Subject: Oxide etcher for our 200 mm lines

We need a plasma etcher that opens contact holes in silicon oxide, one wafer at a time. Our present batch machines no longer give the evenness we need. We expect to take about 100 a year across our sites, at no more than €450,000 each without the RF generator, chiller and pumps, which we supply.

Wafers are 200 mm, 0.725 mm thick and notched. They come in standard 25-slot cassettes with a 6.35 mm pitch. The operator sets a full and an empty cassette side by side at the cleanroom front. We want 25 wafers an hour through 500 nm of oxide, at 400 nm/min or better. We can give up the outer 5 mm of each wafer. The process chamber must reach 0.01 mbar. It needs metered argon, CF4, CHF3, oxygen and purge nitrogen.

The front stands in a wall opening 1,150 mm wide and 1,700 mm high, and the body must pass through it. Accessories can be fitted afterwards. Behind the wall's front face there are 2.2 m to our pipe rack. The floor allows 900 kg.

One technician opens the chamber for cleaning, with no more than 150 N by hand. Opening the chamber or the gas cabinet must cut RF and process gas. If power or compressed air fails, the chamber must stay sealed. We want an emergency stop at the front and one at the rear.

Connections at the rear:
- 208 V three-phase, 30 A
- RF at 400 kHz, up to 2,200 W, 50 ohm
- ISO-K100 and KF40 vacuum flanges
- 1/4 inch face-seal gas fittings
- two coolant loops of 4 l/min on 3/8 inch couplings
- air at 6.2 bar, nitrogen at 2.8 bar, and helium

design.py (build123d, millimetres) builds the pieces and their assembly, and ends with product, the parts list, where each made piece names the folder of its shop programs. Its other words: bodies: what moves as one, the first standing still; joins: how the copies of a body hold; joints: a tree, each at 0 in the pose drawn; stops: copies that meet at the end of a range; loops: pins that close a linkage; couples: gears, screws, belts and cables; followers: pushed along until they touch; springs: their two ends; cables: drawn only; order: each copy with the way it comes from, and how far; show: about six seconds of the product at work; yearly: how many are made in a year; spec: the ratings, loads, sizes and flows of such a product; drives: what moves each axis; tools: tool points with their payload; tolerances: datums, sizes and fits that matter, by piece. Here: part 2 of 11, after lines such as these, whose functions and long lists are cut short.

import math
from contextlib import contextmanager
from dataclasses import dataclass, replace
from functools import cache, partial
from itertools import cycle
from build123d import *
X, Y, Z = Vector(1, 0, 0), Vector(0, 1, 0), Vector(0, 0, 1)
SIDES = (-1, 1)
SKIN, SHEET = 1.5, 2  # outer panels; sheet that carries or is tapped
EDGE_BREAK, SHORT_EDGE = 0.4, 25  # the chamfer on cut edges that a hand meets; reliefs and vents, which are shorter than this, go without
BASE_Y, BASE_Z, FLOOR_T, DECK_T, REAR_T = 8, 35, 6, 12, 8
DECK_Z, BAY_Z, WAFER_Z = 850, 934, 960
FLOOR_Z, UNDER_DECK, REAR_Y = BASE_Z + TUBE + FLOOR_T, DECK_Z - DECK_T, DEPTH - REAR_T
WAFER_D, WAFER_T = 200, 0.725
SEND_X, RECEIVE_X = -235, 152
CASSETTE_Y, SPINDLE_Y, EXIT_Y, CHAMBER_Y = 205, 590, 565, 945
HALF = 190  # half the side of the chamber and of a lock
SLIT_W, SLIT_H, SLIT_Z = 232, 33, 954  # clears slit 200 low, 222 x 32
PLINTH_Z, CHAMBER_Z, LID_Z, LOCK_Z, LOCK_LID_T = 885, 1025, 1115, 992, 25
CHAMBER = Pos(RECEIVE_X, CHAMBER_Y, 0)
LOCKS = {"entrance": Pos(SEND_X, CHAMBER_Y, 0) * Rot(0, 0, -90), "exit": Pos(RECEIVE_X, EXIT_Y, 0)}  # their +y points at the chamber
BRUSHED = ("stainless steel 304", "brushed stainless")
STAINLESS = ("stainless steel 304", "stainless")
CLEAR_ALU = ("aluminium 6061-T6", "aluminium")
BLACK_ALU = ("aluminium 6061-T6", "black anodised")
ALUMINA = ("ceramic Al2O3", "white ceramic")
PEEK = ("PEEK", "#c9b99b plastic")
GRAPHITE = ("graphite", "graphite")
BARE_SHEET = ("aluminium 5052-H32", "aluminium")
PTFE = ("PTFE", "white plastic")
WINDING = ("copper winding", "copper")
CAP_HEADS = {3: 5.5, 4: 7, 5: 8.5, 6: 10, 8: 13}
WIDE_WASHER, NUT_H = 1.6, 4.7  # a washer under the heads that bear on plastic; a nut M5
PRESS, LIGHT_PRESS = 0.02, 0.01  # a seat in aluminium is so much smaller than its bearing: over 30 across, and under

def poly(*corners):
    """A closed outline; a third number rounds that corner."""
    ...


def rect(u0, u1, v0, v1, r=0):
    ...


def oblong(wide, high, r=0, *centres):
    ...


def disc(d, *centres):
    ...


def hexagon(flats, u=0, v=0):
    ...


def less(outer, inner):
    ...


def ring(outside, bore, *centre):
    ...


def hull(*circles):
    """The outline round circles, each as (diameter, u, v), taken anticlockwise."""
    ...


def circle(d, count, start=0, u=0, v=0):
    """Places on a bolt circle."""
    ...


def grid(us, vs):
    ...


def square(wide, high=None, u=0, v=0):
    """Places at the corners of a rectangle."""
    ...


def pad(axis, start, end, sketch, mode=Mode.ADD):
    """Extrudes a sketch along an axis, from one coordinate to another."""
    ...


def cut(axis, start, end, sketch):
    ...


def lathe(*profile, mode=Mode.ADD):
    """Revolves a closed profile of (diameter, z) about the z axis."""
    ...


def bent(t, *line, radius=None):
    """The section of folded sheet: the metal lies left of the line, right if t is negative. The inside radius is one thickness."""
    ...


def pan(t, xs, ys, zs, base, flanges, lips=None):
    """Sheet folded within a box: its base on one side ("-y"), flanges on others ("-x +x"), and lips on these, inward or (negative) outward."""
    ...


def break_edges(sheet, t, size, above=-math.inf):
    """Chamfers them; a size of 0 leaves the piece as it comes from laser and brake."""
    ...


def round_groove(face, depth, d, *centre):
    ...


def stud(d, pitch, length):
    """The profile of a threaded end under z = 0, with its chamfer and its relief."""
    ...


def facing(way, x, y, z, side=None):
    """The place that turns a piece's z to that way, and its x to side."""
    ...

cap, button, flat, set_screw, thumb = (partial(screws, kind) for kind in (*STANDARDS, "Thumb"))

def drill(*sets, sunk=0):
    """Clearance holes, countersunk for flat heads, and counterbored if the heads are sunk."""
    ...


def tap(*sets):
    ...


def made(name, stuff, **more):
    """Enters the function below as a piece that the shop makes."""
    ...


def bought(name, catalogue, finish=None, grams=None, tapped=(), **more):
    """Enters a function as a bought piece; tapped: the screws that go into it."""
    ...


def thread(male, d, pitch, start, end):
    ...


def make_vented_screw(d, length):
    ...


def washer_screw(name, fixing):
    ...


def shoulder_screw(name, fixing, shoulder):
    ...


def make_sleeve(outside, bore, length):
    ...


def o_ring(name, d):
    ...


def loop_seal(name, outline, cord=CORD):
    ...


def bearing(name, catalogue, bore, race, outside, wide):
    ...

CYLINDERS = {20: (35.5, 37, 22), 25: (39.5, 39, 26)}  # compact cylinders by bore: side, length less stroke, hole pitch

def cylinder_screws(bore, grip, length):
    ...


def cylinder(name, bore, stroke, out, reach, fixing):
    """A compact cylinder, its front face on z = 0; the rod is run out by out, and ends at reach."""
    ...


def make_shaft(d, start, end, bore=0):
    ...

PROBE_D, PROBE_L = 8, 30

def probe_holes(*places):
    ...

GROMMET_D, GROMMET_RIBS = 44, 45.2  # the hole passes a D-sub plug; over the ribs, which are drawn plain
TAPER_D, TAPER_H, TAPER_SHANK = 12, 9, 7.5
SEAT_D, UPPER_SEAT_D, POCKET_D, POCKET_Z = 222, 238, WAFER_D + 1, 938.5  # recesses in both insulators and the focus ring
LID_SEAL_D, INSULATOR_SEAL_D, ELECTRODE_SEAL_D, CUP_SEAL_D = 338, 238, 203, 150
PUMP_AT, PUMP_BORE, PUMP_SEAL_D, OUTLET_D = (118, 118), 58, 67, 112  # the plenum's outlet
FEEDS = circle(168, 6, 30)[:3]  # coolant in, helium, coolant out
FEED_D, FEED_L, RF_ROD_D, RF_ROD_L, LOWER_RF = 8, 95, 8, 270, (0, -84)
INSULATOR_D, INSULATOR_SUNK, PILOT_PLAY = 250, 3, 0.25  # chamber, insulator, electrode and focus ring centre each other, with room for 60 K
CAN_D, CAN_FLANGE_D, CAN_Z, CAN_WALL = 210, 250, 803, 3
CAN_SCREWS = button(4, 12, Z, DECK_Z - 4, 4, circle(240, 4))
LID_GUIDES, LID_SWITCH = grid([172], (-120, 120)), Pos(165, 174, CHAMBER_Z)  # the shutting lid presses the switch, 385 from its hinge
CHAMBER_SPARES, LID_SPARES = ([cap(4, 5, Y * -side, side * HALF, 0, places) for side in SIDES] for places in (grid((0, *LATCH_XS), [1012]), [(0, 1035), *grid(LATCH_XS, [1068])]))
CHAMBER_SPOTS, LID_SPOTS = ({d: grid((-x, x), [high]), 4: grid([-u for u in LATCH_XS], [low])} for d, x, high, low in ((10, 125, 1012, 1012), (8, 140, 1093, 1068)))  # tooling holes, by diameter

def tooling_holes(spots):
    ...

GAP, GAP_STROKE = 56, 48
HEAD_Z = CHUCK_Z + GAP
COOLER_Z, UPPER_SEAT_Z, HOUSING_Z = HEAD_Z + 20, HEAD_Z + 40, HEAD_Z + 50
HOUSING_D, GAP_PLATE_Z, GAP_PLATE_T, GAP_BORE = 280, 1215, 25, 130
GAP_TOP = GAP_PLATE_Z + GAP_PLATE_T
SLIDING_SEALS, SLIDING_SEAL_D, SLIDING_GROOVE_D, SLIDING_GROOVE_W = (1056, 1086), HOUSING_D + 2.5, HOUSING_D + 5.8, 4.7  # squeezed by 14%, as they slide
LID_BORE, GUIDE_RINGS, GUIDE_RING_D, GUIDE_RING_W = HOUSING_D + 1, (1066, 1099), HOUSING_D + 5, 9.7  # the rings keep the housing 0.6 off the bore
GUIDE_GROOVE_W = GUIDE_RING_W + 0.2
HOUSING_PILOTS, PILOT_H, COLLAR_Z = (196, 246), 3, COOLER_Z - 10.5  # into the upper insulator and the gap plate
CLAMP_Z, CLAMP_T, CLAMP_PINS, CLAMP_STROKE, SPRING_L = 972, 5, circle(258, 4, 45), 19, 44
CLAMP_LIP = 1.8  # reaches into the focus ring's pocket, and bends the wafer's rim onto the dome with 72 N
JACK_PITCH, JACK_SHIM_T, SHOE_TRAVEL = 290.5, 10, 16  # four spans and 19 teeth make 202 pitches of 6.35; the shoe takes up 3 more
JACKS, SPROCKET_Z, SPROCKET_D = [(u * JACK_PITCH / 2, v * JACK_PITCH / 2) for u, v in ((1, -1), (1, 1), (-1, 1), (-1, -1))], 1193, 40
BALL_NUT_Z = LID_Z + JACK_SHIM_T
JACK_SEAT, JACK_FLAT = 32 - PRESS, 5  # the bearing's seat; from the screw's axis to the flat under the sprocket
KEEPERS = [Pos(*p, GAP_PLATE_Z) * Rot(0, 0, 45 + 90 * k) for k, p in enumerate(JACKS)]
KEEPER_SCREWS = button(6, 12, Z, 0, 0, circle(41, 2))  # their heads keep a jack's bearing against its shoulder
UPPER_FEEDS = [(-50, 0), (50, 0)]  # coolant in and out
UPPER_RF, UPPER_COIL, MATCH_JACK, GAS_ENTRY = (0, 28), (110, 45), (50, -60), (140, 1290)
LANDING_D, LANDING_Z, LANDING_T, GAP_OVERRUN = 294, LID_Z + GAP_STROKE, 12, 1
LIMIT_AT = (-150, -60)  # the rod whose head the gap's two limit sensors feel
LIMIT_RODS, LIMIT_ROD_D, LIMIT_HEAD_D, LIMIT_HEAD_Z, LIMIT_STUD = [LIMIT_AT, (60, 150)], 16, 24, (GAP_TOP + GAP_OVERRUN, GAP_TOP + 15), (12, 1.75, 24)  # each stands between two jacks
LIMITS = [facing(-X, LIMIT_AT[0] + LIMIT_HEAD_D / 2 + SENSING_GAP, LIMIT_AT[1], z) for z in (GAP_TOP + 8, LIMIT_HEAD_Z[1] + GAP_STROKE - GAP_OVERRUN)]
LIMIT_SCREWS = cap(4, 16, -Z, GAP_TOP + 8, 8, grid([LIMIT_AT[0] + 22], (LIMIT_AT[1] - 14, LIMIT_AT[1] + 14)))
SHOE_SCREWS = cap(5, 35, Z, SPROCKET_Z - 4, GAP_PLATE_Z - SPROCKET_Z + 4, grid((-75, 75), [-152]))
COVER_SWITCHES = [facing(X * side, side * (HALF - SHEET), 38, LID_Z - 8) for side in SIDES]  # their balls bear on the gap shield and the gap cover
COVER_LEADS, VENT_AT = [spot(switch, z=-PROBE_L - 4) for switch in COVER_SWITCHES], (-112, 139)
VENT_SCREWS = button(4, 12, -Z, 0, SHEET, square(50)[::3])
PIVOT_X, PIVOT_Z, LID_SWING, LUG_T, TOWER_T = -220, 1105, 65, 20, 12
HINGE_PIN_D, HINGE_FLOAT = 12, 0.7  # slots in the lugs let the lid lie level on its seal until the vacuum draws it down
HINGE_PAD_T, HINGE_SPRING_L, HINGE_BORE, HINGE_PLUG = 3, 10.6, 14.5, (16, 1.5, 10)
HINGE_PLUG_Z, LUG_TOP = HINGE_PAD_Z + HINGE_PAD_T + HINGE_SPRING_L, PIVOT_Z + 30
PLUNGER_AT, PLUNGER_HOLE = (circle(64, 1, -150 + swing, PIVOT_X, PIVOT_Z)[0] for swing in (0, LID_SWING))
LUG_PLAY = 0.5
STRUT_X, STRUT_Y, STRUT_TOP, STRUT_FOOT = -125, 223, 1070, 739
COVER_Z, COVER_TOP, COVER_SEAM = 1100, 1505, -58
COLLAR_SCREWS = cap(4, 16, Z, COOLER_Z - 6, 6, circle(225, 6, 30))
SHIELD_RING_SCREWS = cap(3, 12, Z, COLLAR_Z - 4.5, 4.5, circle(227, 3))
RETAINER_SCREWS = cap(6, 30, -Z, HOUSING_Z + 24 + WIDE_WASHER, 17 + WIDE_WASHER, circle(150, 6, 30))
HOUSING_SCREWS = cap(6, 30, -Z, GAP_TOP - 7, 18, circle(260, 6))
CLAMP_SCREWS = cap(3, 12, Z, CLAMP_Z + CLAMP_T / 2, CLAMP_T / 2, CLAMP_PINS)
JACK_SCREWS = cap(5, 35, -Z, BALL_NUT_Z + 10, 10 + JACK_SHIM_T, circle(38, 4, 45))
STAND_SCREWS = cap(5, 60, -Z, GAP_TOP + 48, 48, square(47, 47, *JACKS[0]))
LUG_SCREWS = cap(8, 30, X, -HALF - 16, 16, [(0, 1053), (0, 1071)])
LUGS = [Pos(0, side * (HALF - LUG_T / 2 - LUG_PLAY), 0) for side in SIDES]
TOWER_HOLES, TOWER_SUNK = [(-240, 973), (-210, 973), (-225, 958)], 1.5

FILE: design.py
LID_HANDLE = facing(X, HALF, 0, 1066)
LID_HANDLE_SCREWS = cap(6, 30, -Z, 14, 14, [(-82, 0), (82, 0)])
COVER_HANDLE = facing(Y, 66, HALF, 1361)
COVER_HANDLE_SCREWS = cap(4, 16, -Z, 12, 12, [(-74, 0), (74, 0)])
COVER_SCREWS = [button(4, 8, -X, HALF, SHEET, grid(range(-150, 151, 75), [1108]))] + [button(4, 8, Y * -side, side * HALF, SHEET, grid((-5, 80, 165), [1108])) for side in SIDES]
SHIELD_SCREWS = [button(4, 8, Y * -side, side * HALF, SHEET, grid((-170, -85), [1108])) for side in SIDES]
FILTER_BOX, FILTER_SCREWS = ((-167, -58.5), (100, HALF), (COVER_TOP, 1627)), button(4, 8, -Z, COVER_TOP + SKIN, SKIN, grid((-145, -80), [92]))
PLUG_BOX, PLUG_SCREWS = ((-HALF - 40, -HALF), (105, HALF), (1374, COVER_TOP)), button(4, 8, X, -HALF - SKIN, SKIN, grid([97], (1395, 1485)))
PLUGS = grid([-HALF - 21], (1390, 1424, 1456, 1487))
RF_JACK, SHIELD_UNIONS, SHIELD_LAMP, SHIELD_SOCKET, SHIELD_PLUG = (-93, 1404), [(-79, 1301), (-118, 1335)], (-92, 1487), (-134, 1488), (-172, 1478)
MATCH_BOX, MATCH_WAY = ((-GAP_BORE / 2 - 7, 160), (-96, 96), (GAP_TOP, GAP_TOP + 120)), (0, GAP_TOP + 45)  # it covers the whole bore; gas and coolant enter by a grommet
MATCH_SCREWS = button(4, 8, -Z, GAP_TOP + SHEET, SHEET, grid((-30, 110), (-104, 104)))
RF_ELBOW = (0, 26, 24)  # where the cable leaves an RF jack's angle plug
washer_screw("Retainer screw", RETAINER_SCREWS)
o_ring("Sliding seal", SLIDING_SEAL_D)
bought("Guide ring", f"rod guide ring {HOUSING_D} x {GUIDE_RING_D} x {GUIDE_RING_W}, PTFE strip, scarf cut", "white plastic", material="PTFE", flexible=True)(make_sleeve, GUIDE_RING_D, HOUSING_D, GUIDE_RING_W)
bought("Alumina screw", "vented alumina cap screw M3 x 12", "white ceramic", material=ALUMINA[0], threads=thread(True, 3, 0.5, 0, -12))(make_vented_screw, 3, 12)
bearing("Jack bearing", "double-row angular contact bearing 3201, 12 x 32 x 16", 12, 19, 32, 16)
HINGE_PIN_L = 32
bought("Hinge pin", f"ISO2338 {HINGE_PIN_D}x{HINGE_PIN_L}")(make_sleeve, HINGE_PIN_D, 0, HINGE_PIN_L)
bought("Hinge spring", f"stack of 12 disc springs DIN 2093 A 14 x 7.2 x 0.8, 13.2 free, 775 N at {HINGE_SPRING_L}", "blackened steel")(make_sleeve, 14, 7.2, HINGE_SPRING_L)
bought("Jack lock nut", "precision lock nut M12 x 1", "blackened steel", threads=thread(False, 12, 1, 0, 8))(make_sleeve, 18.5, 12, 8)
bought("Gap coupling", "rigid clamp coupling 10 x 10, 25 x 28", "aluminium", 35)(make_sleeve, 25, 10, 28)


@made("Chamber lid", BLACK_ALU, threads=[{"male": False, "d": 12, "pitch": 1.75, "from": [STRUT_X, HALF, STRUT_TOP], "to": [STRUT_X, HALF - 22, STRUT_TOP]}, *[t for spare in LID_SPARES for t in spare.threads]])
def make_chamber_lid():
    with BuildPart() as lid:
        pad(Z, CHAMBER_Z, COVER_Z, oblong(2 * HALF, 2 * HALF, 3))
        pad(Z, COVER_Z, LID_Z, oblong(2 * (HALF - SHEET), 2 * (HALF - SHEET), 3))
        cut(Z, CHAMBER_Z, LID_Z, disc(LID_BORE) + disc(17, *JACKS))
        for z in SLIDING_SEALS:
            cut(Z, z - SLIDING_GROOVE_W / 2, z + SLIDING_GROOVE_W / 2, disc(SLIDING_GROOVE_D))
        for z in GUIDE_RINGS:
            cut(Z, z, z + GUIDE_GROOVE_W, disc(GUIDE_RING_D))
        cut(Z, BALL_NUT_Z - 41, LID_Z, disc(28.5, *JACKS))
        cut(Z, CHAMBER_Z, CHAMBER_Z + TAPER_H + 2, disc(TAPER_D + 0.3, *LID_GUIDES))
        cut(Y, HALF - 22, HALF, disc(12, (STRUT_X, STRUT_TOP)))
        cut(Z, LID_Z - LIMIT_STUD[2] - 6, LID_Z, disc(LIMIT_STUD[0], *LIMIT_RODS))
        for switch, lead in zip(COVER_SWITCHES, COVER_LEADS):
            extrude(switch * disc(PROBE_D)[0], -PROBE_L - 7, mode=Mode.SUBTRACT)
            cut(Z, lead.Z, LID_Z, disc(5, tuple(lead)[:2]))
        tap(*[JACK_SCREWS.at(Pos(*p)) for p in JACKS], *[LUG_SCREWS.at(lug) for lug in LUGS], LID_HANDLE_SCREWS.at(LID_HANDLE), *COVER_SCREWS, *SHIELD_SCREWS, *LID_SPARES)
        tooling_holes(LID_SPOTS)
    return lid.part


@made("Lid lug", BLACK_ALU)
def make_lid_lug():
    slot = HINGE_PIN_D + 0.05
    with BuildPart() as lug:  # the front one takes the disc springs and the index plunger
        pad(Y, -LUG_T / 2, LUG_T / 2, poly((-HALF, 1044), (-HALF, 1098), (PIVOT_X + 14, LUG_TOP, 6), (PIVOT_X - 14, LUG_TOP, 6), (PIVOT_X - 40, PIVOT_Z, 14), (PIVOT_X - 40, 1044, 2)))
        cut(Y, -LUG_T, LUG_T, oblong(slot, slot + HINGE_FLOAT, slot / 2, (PIVOT_X, PIVOT_Z - HINGE_FLOAT / 2)) + disc(INDEX_PLUNGER_D, PLUNGER_AT))
        cut(Z, PIVOT_Z + 3, LUG_TOP, disc(HINGE_BORE, (PIVOT_X, 0)))
        cut(Z, HINGE_PLUG_Z - 4, LUG_TOP, disc(HINGE_PLUG[0], (PIVOT_X, 0)))
        drill(LUG_SCREWS, sunk=60)
    return lug.part


@made("Hinge pad", ("phosphor bronze", "bronze"))
def make_hinge_pad():
    with BuildPart() as shoe:  # slides on the hinge pin
        pad(Z, 0, HINGE_PAD_T, disc(HINGE_BORE - 0.2))
    return shoe.part


@bought("Hinge plug", "set screw M16 x 1.5 x 10, flat point, stainless", "stainless", threads=thread(True, *HINGE_PLUG[:2], 0, -HINGE_PLUG[2]))
def make_hinge_plug():
    d, _, length = HINGE_PLUG
    with BuildPart() as plug:
        pad(Z, -length, 0, disc(d))
        cut(Z, -5, 0, hexagon(d / 2))
    return plug.part


INDEX_PLUNGER_D, INDEX_PLUNGER_PITCH, INDEX_PLUNGER_THREAD, INDEX_PLUNGER_PIN, INDEX_PLUNGER_TRAVEL = 16, 1.5, 26, 8, 8
INDEX_PLUNGER_AF, INDEX_PLUNGER_HEX, INDEX_PLUNGER_KNOB, INDEX_PLUNGER_KNOBH = 19, 8, 31, 29
INDEX_PLUNGER = f"index plunger M{INDEX_PLUNGER_D}x{INDEX_PLUNGER_PITCH}, pin {INDEX_PLUNGER_PIN}, travel {INDEX_PLUNGER_TRAVEL}, with rest position"
PLUNGER_BACK = INDEX_PLUNGER_TRAVEL - LUG_PLAY  # the tower holds the pin so far back until the lid is open


@bought("Lid lock body", INDEX_PLUNGER, "zinc steel", 35, material="zinc steel", threads=thread(True, INDEX_PLUNGER_D, INDEX_PLUNGER_PITCH, -1, -INDEX_PLUNGER_THREAD))
def make_index_plunger_body():
    with BuildPart() as body:
        Cylinder(INDEX_PLUNGER_D / 2, INDEX_PLUNGER_THREAD, align=(Align.CENTER, Align.CENTER, Align.MAX))
        chamfer(body.edges().group_by(Axis.Z)[0], 0.6 * INDEX_PLUNGER_PITCH)
        with BuildSketch():
            RegularPolygon(INDEX_PLUNGER_AF / 2, 6, major_radius=False)
        extrude(amount=INDEX_PLUNGER_HEX)
        Cylinder(INDEX_PLUNGER_PIN / 2 + 0.03, 4 * INDEX_PLUNGER_THREAD, mode=Mode.SUBTRACT)
    return body.part


@bought("Lid lock pin", INDEX_PLUNGER, "black", 35, material="steel pin, blackened, with a pa6 knob")
def make_index_plunger_plunger():
    low, r = INDEX_PLUNGER_HEX + 0.3, INDEX_PLUNGER_KNOB / 2  # the knob's underside
    with BuildPart() as plunger:
        with Locations((0, 0, -INDEX_PLUNGER_THREAD - INDEX_PLUNGER_TRAVEL)):
            Cylinder(INDEX_PLUNGER_PIN / 2, INDEX_PLUNGER_THREAD + INDEX_PLUNGER_TRAVEL + low + 1, align=(Align.CENTER, Align.CENTER, Align.MIN))
        chamfer(plunger.edges().group_by(Axis.Z)[0], 0.08 * INDEX_PLUNGER_PIN)
        with BuildSketch(Plane.XZ):
            with BuildLine():
                neck = Spline((0.62 * r, low), (0.94 * r, low + 0.55 * INDEX_PLUNGER_KNOBH), tangents=((-0.1, 1), (1, 0.9)))
                rim = ThreePointArc(neck @ 1, (r, low + 0.65 * INDEX_PLUNGER_KNOBH), (0.93 * r, low + 0.76 * INDEX_PLUNGER_KNOBH))
                crown = Spline(rim @ 1, (0, low + INDEX_PLUNGER_KNOBH), tangents=((-0.6, 0.5), (-1, 0)))
                Polyline(crown @ 1, (0, low), neck @ 0)
            make_face()
        revolve(axis=Axis.Z)
    return plunger.part


@made("Hinge tower", BLACK_ALU)
def make_hinge_tower():
    with BuildPart() as tower:
        pad(Y, -TOWER_T / 2, TOWER_T / 2, poly((-252, 950, 4), (-198, 950, 4), (-198, PIVOT_Z + 16, 16), (-252, PIVOT_Z + 16, 26)))
        cut(Y, -TOWER_T, TOWER_T, disc(HINGE_PIN_D - PRESS, (PIVOT_X, PIVOT_Z)) + disc(6.6, *TOWER_HOLES) + disc(INDEX_PLUNGER_PIN + 2, PLUNGER_HOLE))
        for side in SIDES:
            cut(Y, side * TOWER_T / 2, side * (TOWER_T / 2 - TOWER_SUNK), disc(11, *TOWER_HOLES))
    return tower.part


GAS_SPRING = "gas spring with eyes 14/28, stroke 150, length 438, 1000 N"
STRUT_L, STRUT_STROKE, STRUT_ROD_D, STRUT_TUBE_D, STRUT_TUBE_L = 438, 150, 14, 28, 221
EYE_D, EYE_BORE, EYE_T, EYE_L = 20, 10.1, 12, 32


def strut_eye(x, way):
    """A flat eye at x, its neck pointing that way along the x axis."""
    neck = x + way * (EYE_L - 3)
    pad(Z, -EYE_T / 2, EYE_T / 2, disc(EYE_D, (x, 0)) + rect(x, neck, -8, 8))
    pad(X, neck, x + way * EYE_L, disc(EYE_D - 2))
    cut(Z, -EYE_T / 2, EYE_T / 2, disc(EYE_BORE, (x, 0)))


@bought("Gas spring tube", GAS_SPRING, "black paint", 284, material="mild steel S235")
def make_gas_spring_tube():
    mouth = EYE_L + STRUT_TUBE_L
    with BuildPart() as tube:
        pad(X, EYE_L, mouth, disc(STRUT_TUBE_D))
        fillet(tube.edges().filter_by(GeomType.CIRCLE), 3)
        cut(X, mouth - 18, mouth - 16, ring(STRUT_TUBE_D, STRUT_TUBE_D - 1.2))  # rolled in to hold the rod's guide
        cut(X, EYE_L + 6, mouth, disc(STRUT_ROD_D + 0.2))
        strut_eye(0, 1)
    return tube.part


@bought("Gas spring rod", GAS_SPRING, "chrome", 298, material="steel C35")
def make_gas_spring_rod():
    with BuildPart() as rod:
        pad(X, EYE_L + STRUT_STROKE + 8, STRUT_L - EYE_L, disc(STRUT_ROD_D))
        strut_eye(STRUT_L, -1)
    return rod.part


EYE_ROOM, SHOULDER_L = EYE_T + 0.6, 16
STUD_H = STRUT_Y - HALF - EYE_ROOM / 2
STUD_SEAT = STUD_H + EYE_ROOM - SHOULDER_L


@made("Strut stud", STAINLESS, threads=thread(True, 12, 1.75, -3.5, -16) + thread(False, 8, 1.25, STUD_SEAT, STUD_SEAT - 17))
def make_strut_stud():
    with BuildPart() as post:
        pad(Z, 0, STUD_H, hexagon(19))
        lathe(*stud(12, 1.75, 16), (0, 0))
        cut(Z, STUD_SEAT, STUD_H, disc(10))
        cut(Z, STUD_SEAT - 17, STUD_SEAT, disc(8))
    return post.part


@bought("Strut bolt", "fitted bolt with shoulder 10 x 16 and thread M8", "blackened steel", threads=thread(True, 8, 1.25, 0, -13))
def make_strut_bolt():
    top = SHOULDER_L + 7
    with BuildPart() as bolt:
        lathe((0, -13), (8, -13), (8, 0), (9.95, 0), (9.95, SHOULDER_L), (16, SHOULDER_L), (16, top), (0, top))
        cut(Z, top - 4, top, hexagon(5))
    return bolt.part


@made("Showerhead", ("crystal silicon", "dark grey silicon"))
def make_showerhead():
    holes = [p for k in range(1, 7) for p in circle(30 * k, 6 * k)]
    with BuildPart() as head:
        lathe((0, HEAD_Z), (216, HEAD_Z), (216, HEAD_Z + 4), (201, HEAD_Z + 4), (203, HEAD_Z + 6), (0, HEAD_Z + 6))
        cut(Z, HEAD_Z, HEAD_Z + 6, disc(1, *holes))  # six rings of gas holes
    return head.part


@made("Half ring", GRAPHITE)
def make_half_ring():
    with BuildPart() as half:  # hooks into the showerhead's groove
        lathe((201, HEAD_Z + 4), (211, HEAD_Z + 4), (211, HEAD_Z + 13), (203, HEAD_Z + 13), (203, HEAD_Z + 6))
        cut(Z, HEAD_Z, COOLER_Z, rect(-110, 110, -110, 0.3))
    return half.part


@made("Showerhead collar", GRAPHITE)
def make_showerhead_collar():
    with BuildPart() as collar:
        lathe((197, HEAD_Z + 6), (202.8, HEAD_Z + 6), (202.8, HEAD_Z + 13.1), (211.1, HEAD_Z + 13.1), (211.1, HEAD_Z + 4), (216, HEAD_Z + 4),
              (216, COLLAR_Z), (236, COLLAR_Z), (236, COOLER_Z), (197, COOLER_Z))
        drill(COLLAR_SCREWS, sunk=COLLAR_SCREWS.points[0].Z - COLLAR_Z)
        SHIELD_RING_SCREWS.bore(SHIELD_RING_SCREWS.d, 0, COOLER_Z - HEAD_Z)
    return collar.part


@made("Shield ring", ALUMINA)
def make_shield_ring():
    with BuildPart() as shield:  # hides the collar's steel screws from the plasma
        pad(Z, HEAD_Z + 1, COLLAR_Z, ring(UPPER_SEAT_D - 0.6, 216.6))
        drill(SHIELD_RING_SCREWS, sunk=5)
    return shield.part


@made("Baffle", CLEAR_ALU)
def make_baffle():
    with BuildPart() as baffle:
        lathe((0, 2), (190, 2), (190, 0), (196.5, 0), (196.5, 7), (190, 7), (190, 5), (0, 5))
        cut(Z, 0, 7, disc(2, *[p for k in range(1, 4) for p in circle(52 * k, 6 * k, 10)]))
    return baffle.part


@made("Upper electrode", CLEAR_ALU)
def make_upper_electrode():
    with BuildPart() as electrode:
        lathe((6, COOLER_Z), (236, COOLER_Z), (236, UPPER_SEAT_Z - 0.5), (220, UPPER_SEAT_Z - 0.5), (220, UPPER_SEAT_Z), (170, UPPER_SEAT_Z), (170, HOUSING_Z + 7), (12, HOUSING_Z + 7), (12, HOUSING_Z - 8), (6, HOUSING_Z - 8))
        cut(Z, COOLER_Z + 10, HOUSING_Z + 7, ring(112, 88))  # coolant channel
        cut(Z, HOUSING_Z - 7, HOUSING_Z + 7, disc(6, UPPER_RF))
        round_groove(UPPER_SEAT_Z, -1, ELECTRODE_SEAL_D)
        tap(COLLAR_SCREWS, RETAINER_SCREWS)
        COLLAR_SCREWS.bore(COLLAR_SCREWS.d, 0, UPPER_SEAT_Z - HEAD_Z)  # through holes trap no gas
    return electrode.part


@made("Upper electrode cover", CLEAR_ALU)
def make_upper_electrode_cover():
    with BuildPart() as cover:  # brazed over the coolant channel
        pad(Z, HOUSING_Z + 7, HOUSING_Z + 12, less(disc(170), disc(FEED_D + 0.1, *UPPER_FEEDS) + disc(6.6, UPPER_RF) + disc(20)))
        drill(RETAINER_SCREWS)
    return cover.part


@made("Upper insulator", ALUMINA)
def make_upper_insulator():
    with BuildPart() as insulator:
        lathe((172, UPPER_SEAT_Z), (UPPER_SEAT_D, UPPER_SEAT_Z), (UPPER_SEAT_D, HEAD_Z + 1), (278, HEAD_Z + 1), (278, HOUSING_Z),
              (HOUSING_PILOTS[0] + PILOT_PLAY, HOUSING_Z), (HOUSING_PILOTS[0] + PILOT_PLAY, HOUSING_Z - PILOT_H), (172, HOUSING_Z - PILOT_H))
        cut(Z, HEAD_Z, HOUSING_Z, disc(6.2, *CLAMP_PINS))
    return insulator.part


@made("Electrode housing", BLACK_ALU)
def make_electrode_housing():
    (lower, upper), outside, foot, top = HOUSING_PILOTS, HOUSING_D - 0.2, HOUSING_Z - PILOT_H + 0.5, GAP_PLATE_Z + PILOT_H - 0.5
    with BuildPart() as housing:
        lathe((184, foot), (lower - 1, foot), (lower, foot + 0.5), (lower, HOUSING_Z), (HOUSING_D - 2.2, HOUSING_Z), (outside, HOUSING_Z + 3),
              (outside, LANDING_Z), (LANDING_D, LANDING_Z), (LANDING_D, LANDING_Z + LANDING_T), (outside, LANDING_Z + LANDING_T), (outside, GAP_PLATE_Z),
              (upper - 0.1, GAP_PLATE_Z), (upper - 0.1, top - 0.5), (upper - 1.1, top), (240, top), (240, HOUSING_Z + 12), (184, HOUSING_Z + 12))
        cut(Z, HOUSING_Z, HOUSING_Z + 3 + SPRING_L, disc(10, *CLAMP_PINS))
        round_groove(HOUSING_Z, 1, INSULATOR_SEAL_D)
        tap(HOUSING_SCREWS)
    return housing.part


@made("Electrode retainer", PEEK)
def make_electrode_retainer():
    with BuildPart() as retainer:
        pad(Z, HOUSING_Z + 12, HOUSING_Z + 24, ring(214, 128))
        drill(RETAINER_SCREWS)
    return retainer.part


@made("Clamp ring", ALUMINA)
def make_clamp_ring():
    with BuildPart() as clamp:
        lathe((195, CLAMP_Z - CLAMP_LIP), (WAFER_D - 1, CLAMP_Z - CLAMP_LIP), (WAFER_D - 1, CLAMP_Z), (274, CLAMP_Z), (274, CLAMP_Z + CLAMP_T), (205, CLAMP_Z + CLAMP_T), (195, CLAMP_Z + 1.5))
        drill(CLAMP_SCREWS, sunk=CLAMP_T / 2)
    return clamp.part


@made("Clamp pin", PEEK)
def make_clamp_pin():
    foot = CLAMP_Z + CLAMP_T
    with BuildPart() as pin:
        lathe((3, foot), (6, foot), (6, HOUSING_Z), (9.5, HOUSING_Z), (9.5, HOUSING_Z + 3), (0, HOUSING_Z + 3), (0, foot + 14), (3, foot + 14))
    return pin.part


@made("Clamp spring", STAINLESS)
def make_clamp_spring():
    with BuildPart() as spring:  # wire 0.8, 14 coils, 65 free
        pad(Z, 0, SPRING_L, ring(9, 7.4))
    return spring.part


@made("Gap plate", BLACK_ALU)
def make_gap_plate():
    with BuildPart() as plate:
        pad(Z, GAP_PLATE_Z, GAP_TOP, less(oblong(356, 356, 10), disc(GAP_BORE) + disc(27, *JACKS) + disc(LIMIT_ROD_D + 1.5, *LIMIT_RODS)))
        cut(Z, GAP_PLATE_Z, GAP_PLATE_Z + PILOT_H, disc(HOUSING_PILOTS[1]))
        cut(Z, GAP_PLATE_Z, GAP_PLATE_Z + 16, disc(JACK_SEAT, *JACKS))
        drill(HOUSING_SCREWS, sunk=7)
        tap(STAND_SCREWS, MATCH_SCREWS, LIMIT_SCREWS, SHOE_SCREWS, FORMER_SCREW.at(Pos(*UPPER_COIL, GAP_TOP)), *map(KEEPER_SCREWS.at, KEEPERS))
    return plate.part


BALL_SCREW = "ball screw and nut 16 x 5, thread 113 long, 13.5 kN"


@bought("Gap ball screw", BALL_SCREW, "ground steel", 220, threads=thread(True, 12, 1, GAP_PLATE_Z + 16, GAP_TOP + 2))
def make_gap_ball_screw():
    tip = CHAMBER_Z + 7 + GAP_STROKE
    with BuildPart() as screw:
        lathe((0, tip), (16, tip), (16, SPROCKET_Z), (12, SPROCKET_Z), (12, GAP_TOP + 2), (10, GAP_TOP + 2), (10, GAP_TOP + 17), (0, GAP_TOP + 17))
        cut(Z, SPROCKET_Z + 10, SPROCKET_Z + 18, rect(JACK_FLAT, 8, -6, 6))
    return screw.part


@bought("Gap ball nut", BALL_SCREW, "ground steel", 190)
def make_gap_ball_nut():
    with BuildPart() as nut:
        lathe((16.1, BALL_NUT_Z - 40), (28, BALL_NUT_Z - 40), (28, BALL_NUT_Z), (48, BALL_NUT_Z), (48, BALL_NUT_Z + 10), (16.1, BALL_NUT_Z + 10))
        cut(Z, BALL_NUT_Z, BALL_NUT_Z + 10, oblong(48, 10, 0, (0, -25), (0, 25)))
        drill(JACK_SCREWS)
    return nut.part


@made("Jack shim", STAINLESS)
def make_jack_shim():
    with BuildPart() as shim:  # faced to height at assembly, which sets the electrodes parallel
        pad(Z, LID_Z, BALL_NUT_Z, ring(48, 28.5))
        drill(JACK_SCREWS)
    return shim.part


SPROCKET_SCREW = set_screw(6, 10, -X, JACK_FLAT + 10, 1, [(0, SPROCKET_Z + 14)])


@bought("Gap sprocket", "sprocket 04C-1, 19 teeth, bore 12, with set screw", "blackened steel", 80, [SPROCKET_SCREW])
def make_gap_sprocket():
    with BuildPart() as sprocket:
        lathe((12, SPROCKET_Z), (SPROCKET_D, SPROCKET_Z), (SPROCKET_D, SPROCKET_Z + 3), (28, SPROCKET_Z + 3), (28, GAP_PLATE_Z - 2), (18, GAP_PLATE_Z - 2), (18, GAP_PLATE_Z), (12, GAP_PLATE_Z))
        cut(Z, SPROCKET_Z, SPROCKET_Z + 3, disc(4, *circle(SPROCKET_D - 1, 19)))
        tap(SPROCKET_SCREW)
    return sprocket.part


@bought("Gap chain", "roller chain 04C-1, simplex, 202 pitches", "blackened steel", 190)
def make_gap_chain():
    inside = 2 * JACKS[0][0] + SPROCKET_D
    with BuildPart() as chain:
        pad(Z, SPROCKET_Z - 2, SPROCKET_Z + 5, less(oblong(inside + 8, inside + 8, SPROCKET_D / 2 + 4), oblong(inside, inside, SPROCKET_D / 2)))
    return chain.part


@made("Chain shoe", ("UHMW-PE", "white plastic"))
def make_chain_shoe():
    face = JACKS[0][1] - SPROCKET_D / 2
    side = [(60, face, 40), (84, face + 6, 2), (84, face + 37, 2), (68, face + 37, 4), (45, face + 22, 12)]
    with BuildPart() as shoe:  # slides out in its slots to take up the chain's slack
        pad(Z, SPROCKET_Z - 4, GAP_PLATE_Z, poly(*side, *[(-u, v, r) for u, v, r in side[::-1]]))
        cut(Z, SPROCKET_Z - 4, GAP_PLATE_Z, oblong(5.5, 5.5 + SHOE_TRAVEL, 2.75, *[(p.X, p.Y + SHOE_TRAVEL / 2) for p in SHOE_SCREWS.points]))
    return shoe.part


@made("Limit rod", STAINLESS, threads=thread(True, *LIMIT_STUD[:2], -2 * LIMIT_STUD[1], -LIMIT_STUD[2]))
def make_limit_rod():
    under, top = (z - LID_Z for z in LIMIT_HEAD_Z)
    with BuildPart() as rod:  # half of the drive's peak gives 130 MPa in the thread's relief
        lathe(*stud(*LIMIT_STUD), (LIMIT_ROD_D, 0), (LIMIT_ROD_D, under), (LIMIT_HEAD_D, under), (LIMIT_HEAD_D, top - 0.5), (LIMIT_HEAD_D - 1, top), (0, top))
        cut(Y, -LIMIT_ROD_D, LIMIT_ROD_D, disc(5, (0, 35)))  # for a tommy bar
    return rod.part


@made("Limit block", CLEAR_ALU)
def make_limit_block():
    x, y = LIMIT_AT
    side = [(20, GAP_TOP), (20, GAP_TOP + 8), (7, GAP_TOP + 8, 3), (7, LIMITS[1].position.Z + 8, 3)]
    with BuildPart() as block:
        pad(X, x + 16, x + 28, poly(*[(y + u, *more) for u, *more in side], *[(y - u, *more) for u, *more in side[::-1]]))
        probe_holes(*LIMITS)
        drill(LIMIT_SCREWS)
    return block.part


@made("Gap motor stand", CLEAR_ALU)
def make_gap_motor_stand():
    with BuildPart() as stand:
        pad(Z, GAP_TOP, GAP_TOP + 40, less(oblong(60, 60, 5, JACKS[0]), disc(38, JACKS[0])))
        cut(X, JACKS[0][0], HALF, oblong(24, 26, 5, (JACKS[0][1], GAP_TOP + 20)))
        drill(STAND_SCREWS)
    return stand.part


GAP_MOTOR = "servo planetary gear motor 60, 48 V 200 W, 20 to 1, 11 N m, with encoder and brake"
bought("Gap motor shaft", GAP_MOTOR, "ground steel")(make_shaft, 10, -21, 10)


@bought("Gap motor case", GAP_MOTOR, "light grey paint", 2300)
def make_gap_motor_case():
    with BuildPart() as motor:
        pad(Z, 0, 8, less(oblong(60, 60, 5), disc(5.5, *square(47))))
        lathe((0, 8), (56, 8), (56, 70), (57, 70), (57, 140, 3), (40, 140), (40, 170, 3), (0, 170))
        cut(Z, 0, 10.2, disc(10.1))
    return motor.part


@made("Upper match box", BARE_SHEET)
def make_upper_match_box():
    with BuildPart() as box:
        pan(SHEET, *MATCH_BOX, "+z", "-x +x -y +y", {"-y": -16, "+y": -16})
        cut(X, MATCH_BOX[0][0], MATCH_BOX[0][0] + SHEET, disc(GROMMET_D, MATCH_WAY))
        cut(Z, MATCH_BOX[2][1] - SHEET, MATCH_BOX[2][1], disc(16, MATCH_JACK) + oblong(4, 60, 2, *grid(range(70, 141, 10), (-40, 40))))
        drill(MATCH_SCREWS)
    return box.part


@bought("RF jack", "coaxial bulkhead socket type N, 50 ohm, 1000 V, earthed by its nut, with a booted angle plug", "black paint", 90, material="brass")
def make_rf_jack():
    _, reach, high = RF_ELBOW
    with BuildPart() as socket:
        lathe((0, -14), (15, -14), (16.8, -SHEET - 0.1), (15.8, -SHEET - 0.1), (15.8, 0), (22, 0), (22, 3), (16, 3), (16, high + 8, 1), (0, high + 8))
        pad(Z, 5, 15, hexagon(19))  # the plug's nut comes off only with a spanner
        pad(Y, 0, reach, disc(13, (0, high)))
    return socket.part


@made("Gap cover", BRUSHED)
def make_gap_cover(edge_break=EDGE_BREAK):
    vents = [(y + 6 * k, z) for y, z in grid((-75, 72), (1134, 1404)) for k in range(-4, 5)]
    with BuildPart() as cover:
        pan(SHEET, (COVER_SEAM + 0.25, HALF), (-HALF, HALF), (COVER_Z, COVER_TOP), "+x", "-y +y +z")
        cut(X, HALF - SHEET, HALF, oblong(3, 12, 0, *vents))
        drill(*COVER_SCREWS)
        tap(COVER_HANDLE_SCREWS.at(COVER_HANDLE))
        break_edges(cover, SHEET, edge_break)
    return cover.part

@made("Gap shield", BRUSHED)
def make_gap_shield(edge_break=EDGE_BREAK):
    with BuildPart() as shield:
        pan(SHEET, (-HALF, COVER_SEAM - 0.25), (-HALF, HALF), (COVER_Z, COVER_TOP), "-x", "-y +y +z")
        cut(Y, HALF - SHEET, HALF, disc(16, RF_JACK, SHIELD_PLUG, *SHIELD_UNIONS) + disc(10, SHIELD_LAMP) + oblong(30, 10, 0, SHIELD_SOCKET))
        cut(X, -HALF, SHEET - HALF, oblong(50, 90, 8, (148, 1440)) + disc(INLET_HOLE, GAS_ENTRY))
        cut(Z, COVER_TOP - SHEET, COVER_TOP, disc(56, VENT_AT))
        drill(*SHIELD_SCREWS, VENT_SCREWS.at(Pos(*VENT_AT, COVER_TOP)))
        tap(FILTER_SCREWS, PLUG_SCREWS)
        break_edges(shield, SHEET, edge_break)
    return shield.part


@made("Filter box", STAINLESS)
def make_filter_box():
    with BuildPart() as box:
        pan(SKIN, *FILTER_BOX, "+y", "-x +x +z")
    return box.part


@made("Filter grille", STAINLESS)
def make_filter_grille():
    xs, (front, _), (foot, top) = FILTER_BOX
    with BuildPart() as grille:
        pad(X, *xs, bent(SKIN, (front - 16, foot), (front, foot), (front, top)))
        cut(Y, front - SKIN, front, oblong(76, 5, 2.5, *grid([sum(xs) / 2], range(foot + 25, top - 15, 10))))
        drill(FILTER_SCREWS)
    return grille.part


@bought("Match fan", "case fan 60 mm with M4 inserts, 24 V 2 W", "black plastic", 45, [VENT_SCREWS])
def make_match_fan():
    with BuildPart() as fan:
        pad(Z, -SHEET - 20, -SHEET, less(oblong(60, 60, 4), disc(57)) + disc(26))
        pad(Z, -SHEET - 20, -SHEET - 18, oblong(58, 3) + oblong(3, 58))
        extrude([Pos(0, 0, -11) * Rot(0, 0, 72 * k) * Rot(40, 0, 0) * rect(10, 26, -7, 7)[0] for k in range(5)], 1)
        tap(VENT_SCREWS)
    return fan.part


@made("Plug box", BRUSHED)
def make_plug_box():
    with BuildPart() as box:
        pan(SKIN, *PLUG_BOX, "-x", "-z +z -y +y", {"-y": -15})
        cut(Y, HALF - SKIN, HALF, disc(16, *PLUGS))
        drill(PLUG_SCREWS)
    return box.part


@bought("Lid handle", "tubular handle 30 x 164, polyamide posts", "black plastic", 160)
def make_lid_handle():
    reach, bar_z = LID_HANDLE_SCREWS.points[1].X, 54
    with BuildPart() as handle:
        for side in SIDES:
            pad(X, side * reach - 13, side * reach + 13, poly((-21, 0), (21, 0), (18, bar_z + 18, 17), (-18, bar_z + 18, 17)))
        fillet([e for face in handle.faces().filter_by(Axis.X) for e in face.edges() if e.center().Z > 1], 4)
        pad(X, -reach, reach, disc(30, (0, bar_z)))
        for side in SIDES:
            cut(X, side * reach, side * (reach + 13), rect(-8, 8, LID_HANDLE_SCREWS.grip, 42, 2))
        drill(LID_HANDLE_SCREWS, sunk=bar_z + 18)
    return handle.part


@bought("Cover handle", "bow handle 148, polyamide", "black plastic", 60)
def make_cover_handle():
    half, high, wide, thick = 82, 40, 26, 16
    with BuildPart() as handle:
        pad(Y, -wide / 2, wide / 2, bent(-thick, (-half, 0), (-half, high), (half, high), (half, 0), radius=6))
        fillet([e for e in handle.edges() if abs(e.center().Y) > 1 and e.center().Z > 1], thick / 4)
        drill(COVER_HANDLE_SCREWS, sunk=high)
    return handle.part


# ---------------------------------------------------------------- RF match: series coil, transformer with an earthed centre tap, a blocking capacitor on each electrode
MATCH_Y, MATCH_Z, MATCH_T, MATCH_LIP, JACK_NUT_ROOM = 830, 640, 6, 16, 24
MATCH, MATCH_COVER = Pos(RECEIVE_X, MATCH_Y, MATCH_Z), ((-125, 125), (-80, 80), (-110, 0))
HANGERS, HANGER_L, MATCH_JACKS = grid((-110, 110), [-60]), UNDER_DECK - MATCH_Z - MATCH_T, [(70, 55), (-70, 55)]  # jacks: from the generator, to the upper electrode
LOWER_COIL, TRANSFORMER = facing(-Z, 65, -10, 0), facing(-Z, -60, -20, 0)
# The card cage tunes by the detector: two relays pick one of three taps on the primary, and four short sections of the series coil, in 16 steps of 4.4 ohm.
TAP_RELAYS = [facing(-Z, *at, 0) for at in [(10, -32), *grid(range(-14, 91, 26), [-62])]]
DETECTOR_AT, MATCH_SWITCH = (102, 55), facing(-Z, 0, -89, 0)  # the switch's ball bears on the cover's lip
DETECTOR_SCREWS = cap(3, 10, -Z, MATCH_T, MATCH_T, square(18, 24, *DETECTOR_AT)[::3])
SCREEN_D, SCREEN_WALL = 40, 10
SCREEN_FOOT_SCREWS = button(4, 12, Z, MATCH_Z, MATCH_T, circle(SCREEN_D - SCREEN_WALL, 2, 0, *LOWER_RF))
FORMER_D, FORMER_L, COIL_Z, COIL_WIRE = 60, 95, (10, 90), 2.24
CORE_D, CORE_BORE, CORE_H, WINDING_T, WASHER_T = 74, 40, 26, 4, 3
TRANSFORMER_H = CORE_H + 2 * WINDING_T + 2 * WASHER_T
HANGER_SCREWS = cap(5, 12, Z, 0, MATCH_T, HANGERS)
MATCH_COVER_SCREWS = button(4, 8, Z, -SHEET, SHEET, square(160, 178))
FORMER_SCREW = cap(6, RETAINER_SCREWS.length, -Z, 10, 10, [(0, 0)])
TRANSFORMER_SCREW = cap(8, 40, -Z, TRANSFORMER_H - MATCH_T, TRANSFORMER_H - MATCH_T, [(0, 0)])
bought("Transformer core", f"ferrite ring core {CORE_D} x {CORE_BORE} x {CORE_H}, MnZn", "dark grey plastic", 380, material="ferrite MnZn")(make_sleeve, CORE_D, CORE_BORE, CORE_H)


@made("RF rod", ("copper", "silver"), threads=thread(True, 6, 1, -2, -16))
def make_rf_rod():
    with BuildPart() as rod:
        lathe(*stud(6, 1, 16), (RF_ROD_D, 0), (RF_ROD_D, RF_ROD_L), (4, RF_ROD_L), (4, RF_ROD_L - 11), (0, RF_ROD_L - 11))
    return rod.part


@made("RF can", CLEAR_ALU)
def make_rf_can():
    under, bore, floor, side = CAN_SCREWS.points[0].Z, CAN_D - 2 * CAN_WALL, CAN_Z + CAN_WALL, CYLINDERS[20][0]
    with BuildPart() as can:  # shuts in all that is live under the chamber; with the screen it is the RF's return from plinth to match
        lathe((0, CAN_Z), (CAN_D, CAN_Z), (CAN_D, under), (CAN_FLANGE_D, under), (CAN_FLANGE_D, DECK_Z), (bore, DECK_Z), (bore, floor), (0, floor))
        cut(Z, under, DECK_Z, disc(OUTLET_D + 4, (OUTLET_X - RECEIVE_X, PUMP_AT[1])))
        cut(Z, CAN_Z, floor, oblong(side + 2, side + 2, 4) + disc(22, *FEEDS, LOWER_RF) + disc(8, (side / 2 + 26, 0)))  # cylinder, unions, rod and air tube
        drill(CAN_SCREWS)
    return can.part


@made("RF screen", CLEAR_ALU)
def make_rf_screen():
    with BuildPart() as screen:  # the outer conductor round the lower rod
        pad(Z, MATCH_Z + MATCH_T, CAN_Z, ring(SCREEN_D, SCREEN_D - 2 * SCREEN_WALL))
        tap(SCREEN_FOOT_SCREWS.seen_from(Pos(*LOWER_RF)))
    return screen.part


@bought("Match detector", "RF phase and magnitude detector, 50 ohm, 3 kW, 24 V", "aluminium", 70, [DETECTOR_SCREWS])
def make_match_detector():
    with BuildPart() as detector:
        pad(Z, -30, 0, oblong(28, 34, 3, DETECTOR_AT))
        tap(DETECTOR_SCREWS)
    return detector.part


@bought("Blocking capacitor", "RF power capacitor 47 nF 1 kV 15 A, stud M4", "#b8502c plastic", 70, threads=thread(True, 4, 0.7, 0, -8))
def make_blocking_capacitor():
    with BuildPart() as capacitor:
        lathe((0, -8), (4, -8), (4, 0), (12, 0), (12, 2), (38, 2, 3), (38, 16, 3), (12, 16), (12, 20), (0, 20))
    return capacitor.part


@bought("Tap relay", "vacuum relay 15 A RF, changeover, coil 24 V, bush M12 x 1", "white ceramic", 30, threads=thread(True, 12, 1, 0, -MATCH_T))
def make_tap_relay():
    with BuildPart() as relay:
        lathe((0, -12), (12, -12), (12, 0), (22, 0), (22, 18), (16, 18), (16, 44), (4, 44), (4, 50), (0, 50))
    return relay.part


@made("Match hanger", STAINLESS, threads=thread(True, 6, 1, -2, -10))
def make_match_hanger():
    with BuildPart() as hanger:
        lathe(*stud(6, 1, 10), (10, 0), (10, HANGER_L), (5, HANGER_L), (5, HANGER_L - 13), (0, HANGER_L - 13))
    return hanger.part


@made("Match plate", BARE_SHEET)
def make_match_plate():
    xs, (front, back), _ = MATCH_COVER
    with BuildPart() as plate:
        pad(Z, 0, MATCH_T, rect(*xs, front - MATCH_LIP, back + MATCH_LIP, 3))
        cut(Z, 0, MATCH_T, disc(16, *MATCH_JACKS) + disc(20, (0, CHAMBER_Y + LOWER_RF[1] - MATCH_Y)) + disc(12, *[tuple(relay.position)[:2] for relay in TAP_RELAYS]) + disc(7, DETECTOR_AT))
        cut(Z, 0, MATCH_T - SHEET, disc(JACK_NUT_ROOM, *MATCH_JACKS))
        probe_holes(MATCH_SWITCH)
        drill(HANGER_SCREWS, DETECTOR_SCREWS, SCREEN_FOOT_SCREWS.at(CHAMBER).seen_from(MATCH))
        tap(MATCH_COVER_SCREWS, FORMER_SCREW.at(LOWER_COIL), TRANSFORMER_SCREW.at(TRANSFORMER))
    return plate.part


@made("Match cover", BARE_SHEET)
def make_match_cover():
    xs, _, (foot, _) = MATCH_COVER
    with BuildPart() as cover:
        pan(SHEET, *MATCH_COVER, "-z", "-x +x -y +y", {"-y": -MATCH_LIP, "+y": -MATCH_LIP})
        cut(X, *xs, oblong(4, 60, 2, *grid(range(-50, 51, 10), [foot / 2])))
        drill(MATCH_COVER_SCREWS)
    return cover.part


@made("Coil former", PTFE)
def make_coil_former():
    floor = FORMER_SCREW.grip - WIDE_WASHER
    with BuildPart() as former:
        lathe((6.6, 0), (FORMER_D + 6, 0), (FORMER_D + 6, COIL_Z[0]), (FORMER_D, COIL_Z[0]), (FORMER_D, COIL_Z[1]), (FORMER_D + 6, COIL_Z[1]), (FORMER_D + 6, FORMER_L), (44, FORMER_L), (44, floor), (6.6, floor))
    return former.part


@made("Tuning coil", WINDING)
def make_tuning_coil():
    with BuildPart() as coil:  # 28 turns, 28 microhenry, with taps
        pad(Z, *COIL_Z, ring(FORMER_D + 6, FORMER_D))
    return coil.part


@made("Transformer winding", WINDING)
def make_transformer_winding():
    with BuildPart() as winding:  # 12 turns to 2 x 12: 50 ohm to 200
        lathe(*[(d, z, WINDING_T) for d, z in ((CORE_BORE - 2 * WINDING_T, -WINDING_T), (CORE_D + 2 * WINDING_T, -WINDING_T), (CORE_D + 2 * WINDING_T, CORE_H + WINDING_T), (CORE_BORE - 2 * WINDING_T, CORE_H + WINDING_T))])
        cut(Z, 0, CORE_H, ring(CORE_D, CORE_BORE))
        cut(Y, CORE_D / 2 - 1, CORE_D, disc(COIL_WIRE, (0, 5)))  # where the first turn comes out from under the last
    return winding.part


@made("Core washer", ("G10 laminate", "#b9c47a plastic"))
def make_core_washer():
    with BuildPart() as washer:
        pad(Z, 0, WASHER_T, ring(CORE_D + 4, 9))
        pad(Z, WASHER_T, TRANSFORMER_H / 2, ring(CORE_BORE - 2 * WINDING_T - 1, 9))  # the two hubs meet in the core, and take the screw's force
        cut(Z, 0, MATCH_T, disc(14))
    return washer.part


# ---------------------------------------------------------------- Load locks and their doors, about each lock's centre
ROOM, LOCK_FLOOR, BAY_HALF, BAY_R, BULGE = 170, 890, 146, 12, 66
LOCK_BACK = {"entrance": RECEIVE_X - HALF - SEND_X, "exit": HALF}  # the face on the chamber
LOCK_FRONT = 210  # the entrance lock's left wall
DRIVE_SIDE = {"entrance": -HALF, "exit": HALF + BULGE}  # the wall that carries the flap's actuator
FLAP_Y, FLAP_Z, FLAP_SHAFT, FLAP_SQUARE, FLAP_BORE, FLAP_ARMS = 155, 905, 20, 16, 23, (-70, 70)
FLAP_BOSS, FLAP_BOSS_X, FLAP_BUSH_L, FLAP_BORE_END, FLAP_VENT, SQUARE_PLAY = 15.5, 92, 20, 119, 3.5, 0.03  # a boss with a bush stands close beside each arm
FLAP_HUB, FLAP_ARM_W, FLAP_PIN, FLAP_PIN_L, FLAP_SEAL_D = 28, 20, 8, 26, 30
DOOR_W, DOOR_H, DOOR_T = 250, 52, 10
# A gate rises 1.7 clear of its seat until it meets two stops. Its carrier goes on, and wedges it straight onto the seat with 500 N; the air adds 1010 N, and the wedge locks itself.
GATE_TILT, GATE_DROP, WEDGE_TRAVEL, WEDGE_HALF = 12, 50, 8, 14
GATE_STROKE, WEDGE_SLIDE = GATE_DROP + WEDGE_TRAVEL, WEDGE_TRAVEL / math.cos(math.radians(GATE_TILT))
CARRIER_HALF, CARRIER_FRONT, CARRIER_BACK, CARRIER_FOOT, HEEL_Z, TONGUE_T = 22, -15, -30, 852, 908, 6.9
SLIDE_PAD, GUIDE_BACK, GUIDE_TOP = (16, 26, 1), -49, 930
GATES = {"entrance": Pos(SEND_X, CHAMBER_Y - HALF, 0), "exit": Pos(RECEIVE_X, EXIT_Y - HALF, 0)}
WEDGE = Pos(0, -17, SLIT_Z) * Rot(90 + GATE_TILT, 0, 0)  # on the gate's sloping back: y runs up it, z stands out of it
GATE_ROD, GATE_SPRING_Z = (0, -8.5), SLIT_Z - DOOR_H / 2 - SPRING_L  # the spring stands in a pocket of the heel, on the head of the rod's screw
GATE_CYLINDER = Pos(*GATE_ROD, 775)
GATE_SCREW = cap(6, 30, -Z, GATE_SPRING_Z - 6, 20, [GATE_ROD])
GATE_ROD_END = GATE_SCREW.points[0].Z - GATE_SCREW.grip
WEDGE_SCREWS = cap(4, 6, -Z, 0, 0, grid((-14, 14), [-4]))
GATE_STOPS = cap(5, 12, Y, 0, 0, grid((-120, 120), [SLIT_Z + (DOOR_H + CAP_HEADS[5]) / 2]))
GATE_CYLINDER_SCREWS = cylinder_screws(25, 8, 20)
GATE_GUIDE_SCREWS = cap(6, 30, -Z, DECK_Z, DECK_T, [(-32, -42), (32, -42)])
# A lid's seal follows the edge on which the dished acrylic bears. Of its 1.3 of squeeze, the corners beside the flap give back 0.45, and 0.65 after creep.
LOCK_CORD, LOCK_LAND, LOCK_GROOVE_W, LOCK_GROOVE_H = 5.3, 3, 7.2, 4
LOCK_SCREWS = cap(8, 30, Z, UNDER_DECK, DECK_T, grid((-150, 150), (-150, 45)))
DOCK_SCREWS = {lock: cap(8, 40, Y, ROOM, back - ROOM, grid((-129, 129), [932])) for lock, back in LOCK_BACK.items()}
# The air holds the acrylic lids down; shoulder screws seat on the metal and only keep them in place, with their heads clear of the acrylic.
LOCK_LID_SCREWS = {"entrance": cap(5, 9.5, -Z, LOCK_Z, 0, [(5 - HALF, 60), *grid([HALF - 5], (-50, 50))]),
                   "exit": cap(5, 9.5, -Z, LOCK_Z, 0, square(358 + BULGE, 358, BULGE / 2))}
LOCK_LID_HOLE, LOCK_LID_SPARES = 7, [(164, -147), (60, -196), (-124, -196)]
ACTUATORS = {lock: facing(X * math.copysign(1, x), x, FLAP_Y, FLAP_Z) for lock, x in DRIVE_SIDE.items()}
# Squeezing a flap's seal takes 81 N m. The actuator is clamped in its slots so many degrees past the place where the flap meets the wall: the toggle winds the shaft up to 110 N m
# before it locks, with or without air. The seal is then squeezed by 20% or more, and by 16% with 1 bar from the chamber.
FLAP_OVERTRAVEL, ACTUATOR_SLOT = {"entrance": 1, "exit": 1.4}, 3
ACTUATOR_CASES = {lock: place * Rot(0, 0, -math.copysign(FLAP_OVERTRAVEL[lock], DRIVE_SIDE[lock])) for lock, place in ACTUATORS.items()}
ACTUATOR_T = 45
ACTUATOR_SCREWS = cap(8, 40, -Z, 27, 27, square(44))
SPIGOT_D, SPIGOT_TOP, SPIGOT_SEAL_Z = 70, 880, DECK_Z + 7  # the arm's housing
TURRET_WAY = 50  # the floor round this hole lies over the turret's seal, which the air pushes up with 143 N
HOUSING_FIX = cap(6, 30, Z, UNDER_DECK, DECK_T, circle(96, 3, 60))
ROUGHING_AT = {"entrance": (-105, 75), "exit": (110, -70)}
LOCK_FITTINGS = {"Vent valve": (0, -105), "Lock gauge": (-55, -105)}  # in the floor
LOCK_EYES = cap(8, 13, -Z, LOCK_FLOOR, 0, grid((-120, 120), [0]))  # for two eye bolts
ROUGHING_SCREWS = cap(5, 20, Z, DECK_Z - 8, 8, circle(48, 2, 90))
cylinder("Gate cylinder", 25, GATE_STROKE + 2, GATE_STROKE, GATE_ROD_END - GATE_CYLINDER.position.Z, GATE_CYLINDER_SCREWS)
shoulder_screw("Wedge screw", WEDGE_SCREWS, 8)
shoulder_screw("Lock lid screw", LOCK_LID_SCREWS["exit"], LOCK_LID_T + 5)
bought("Flap pin", f"pull dowel {FLAP_PIN} x {FLAP_PIN_L}, stainless", "stainless", material="stainless steel 304")(make_sleeve, FLAP_PIN, 0, FLAP_PIN_L)
bought("Flap shaft seal", f"shaft seal {FLAP_SHAFT} x {FLAP_SEAL_D} x 5 FKM", "black rubber", material="rubber FKM")(make_sleeve, FLAP_SEAL_D, FLAP_SHAFT, 5)
bought("Flap bush", f"wrapped bush {FLAP_SHAFT} x {FLAP_BORE} x {FLAP_BUSH_L}, PTFE lined", "bronze")(make_sleeve, FLAP_BORE, FLAP_SHAFT + 0.05, FLAP_BUSH_L)
bought("Shaft seal", "shaft seal 12 x 21 x 5 FKM", "black rubber", material="rubber FKM")(make_sleeve, 21, 12, 5)


def lock_room(lock, more=0):
    """The outline round the arm's sweep and the flap's bay, so much further out."""
    sweeps = [(2 * (ROOM + more) - 1, x, 0) for x in {"entrance": [0], "exit": [0, BULGE]}[lock]]
    return hull(*sweeps, *[(2 * (BAY_R + more), side * (BAY_R - BAY_HALF), ROOM - BAY_R) for side in SIDES])


for each_lock in LOCKS:
    loop_seal(f"{each_lock.capitalize()} lid seal", lock_room(each_lock, LOCK_LAND + LOCK_CORD / 2), LOCK_CORD)
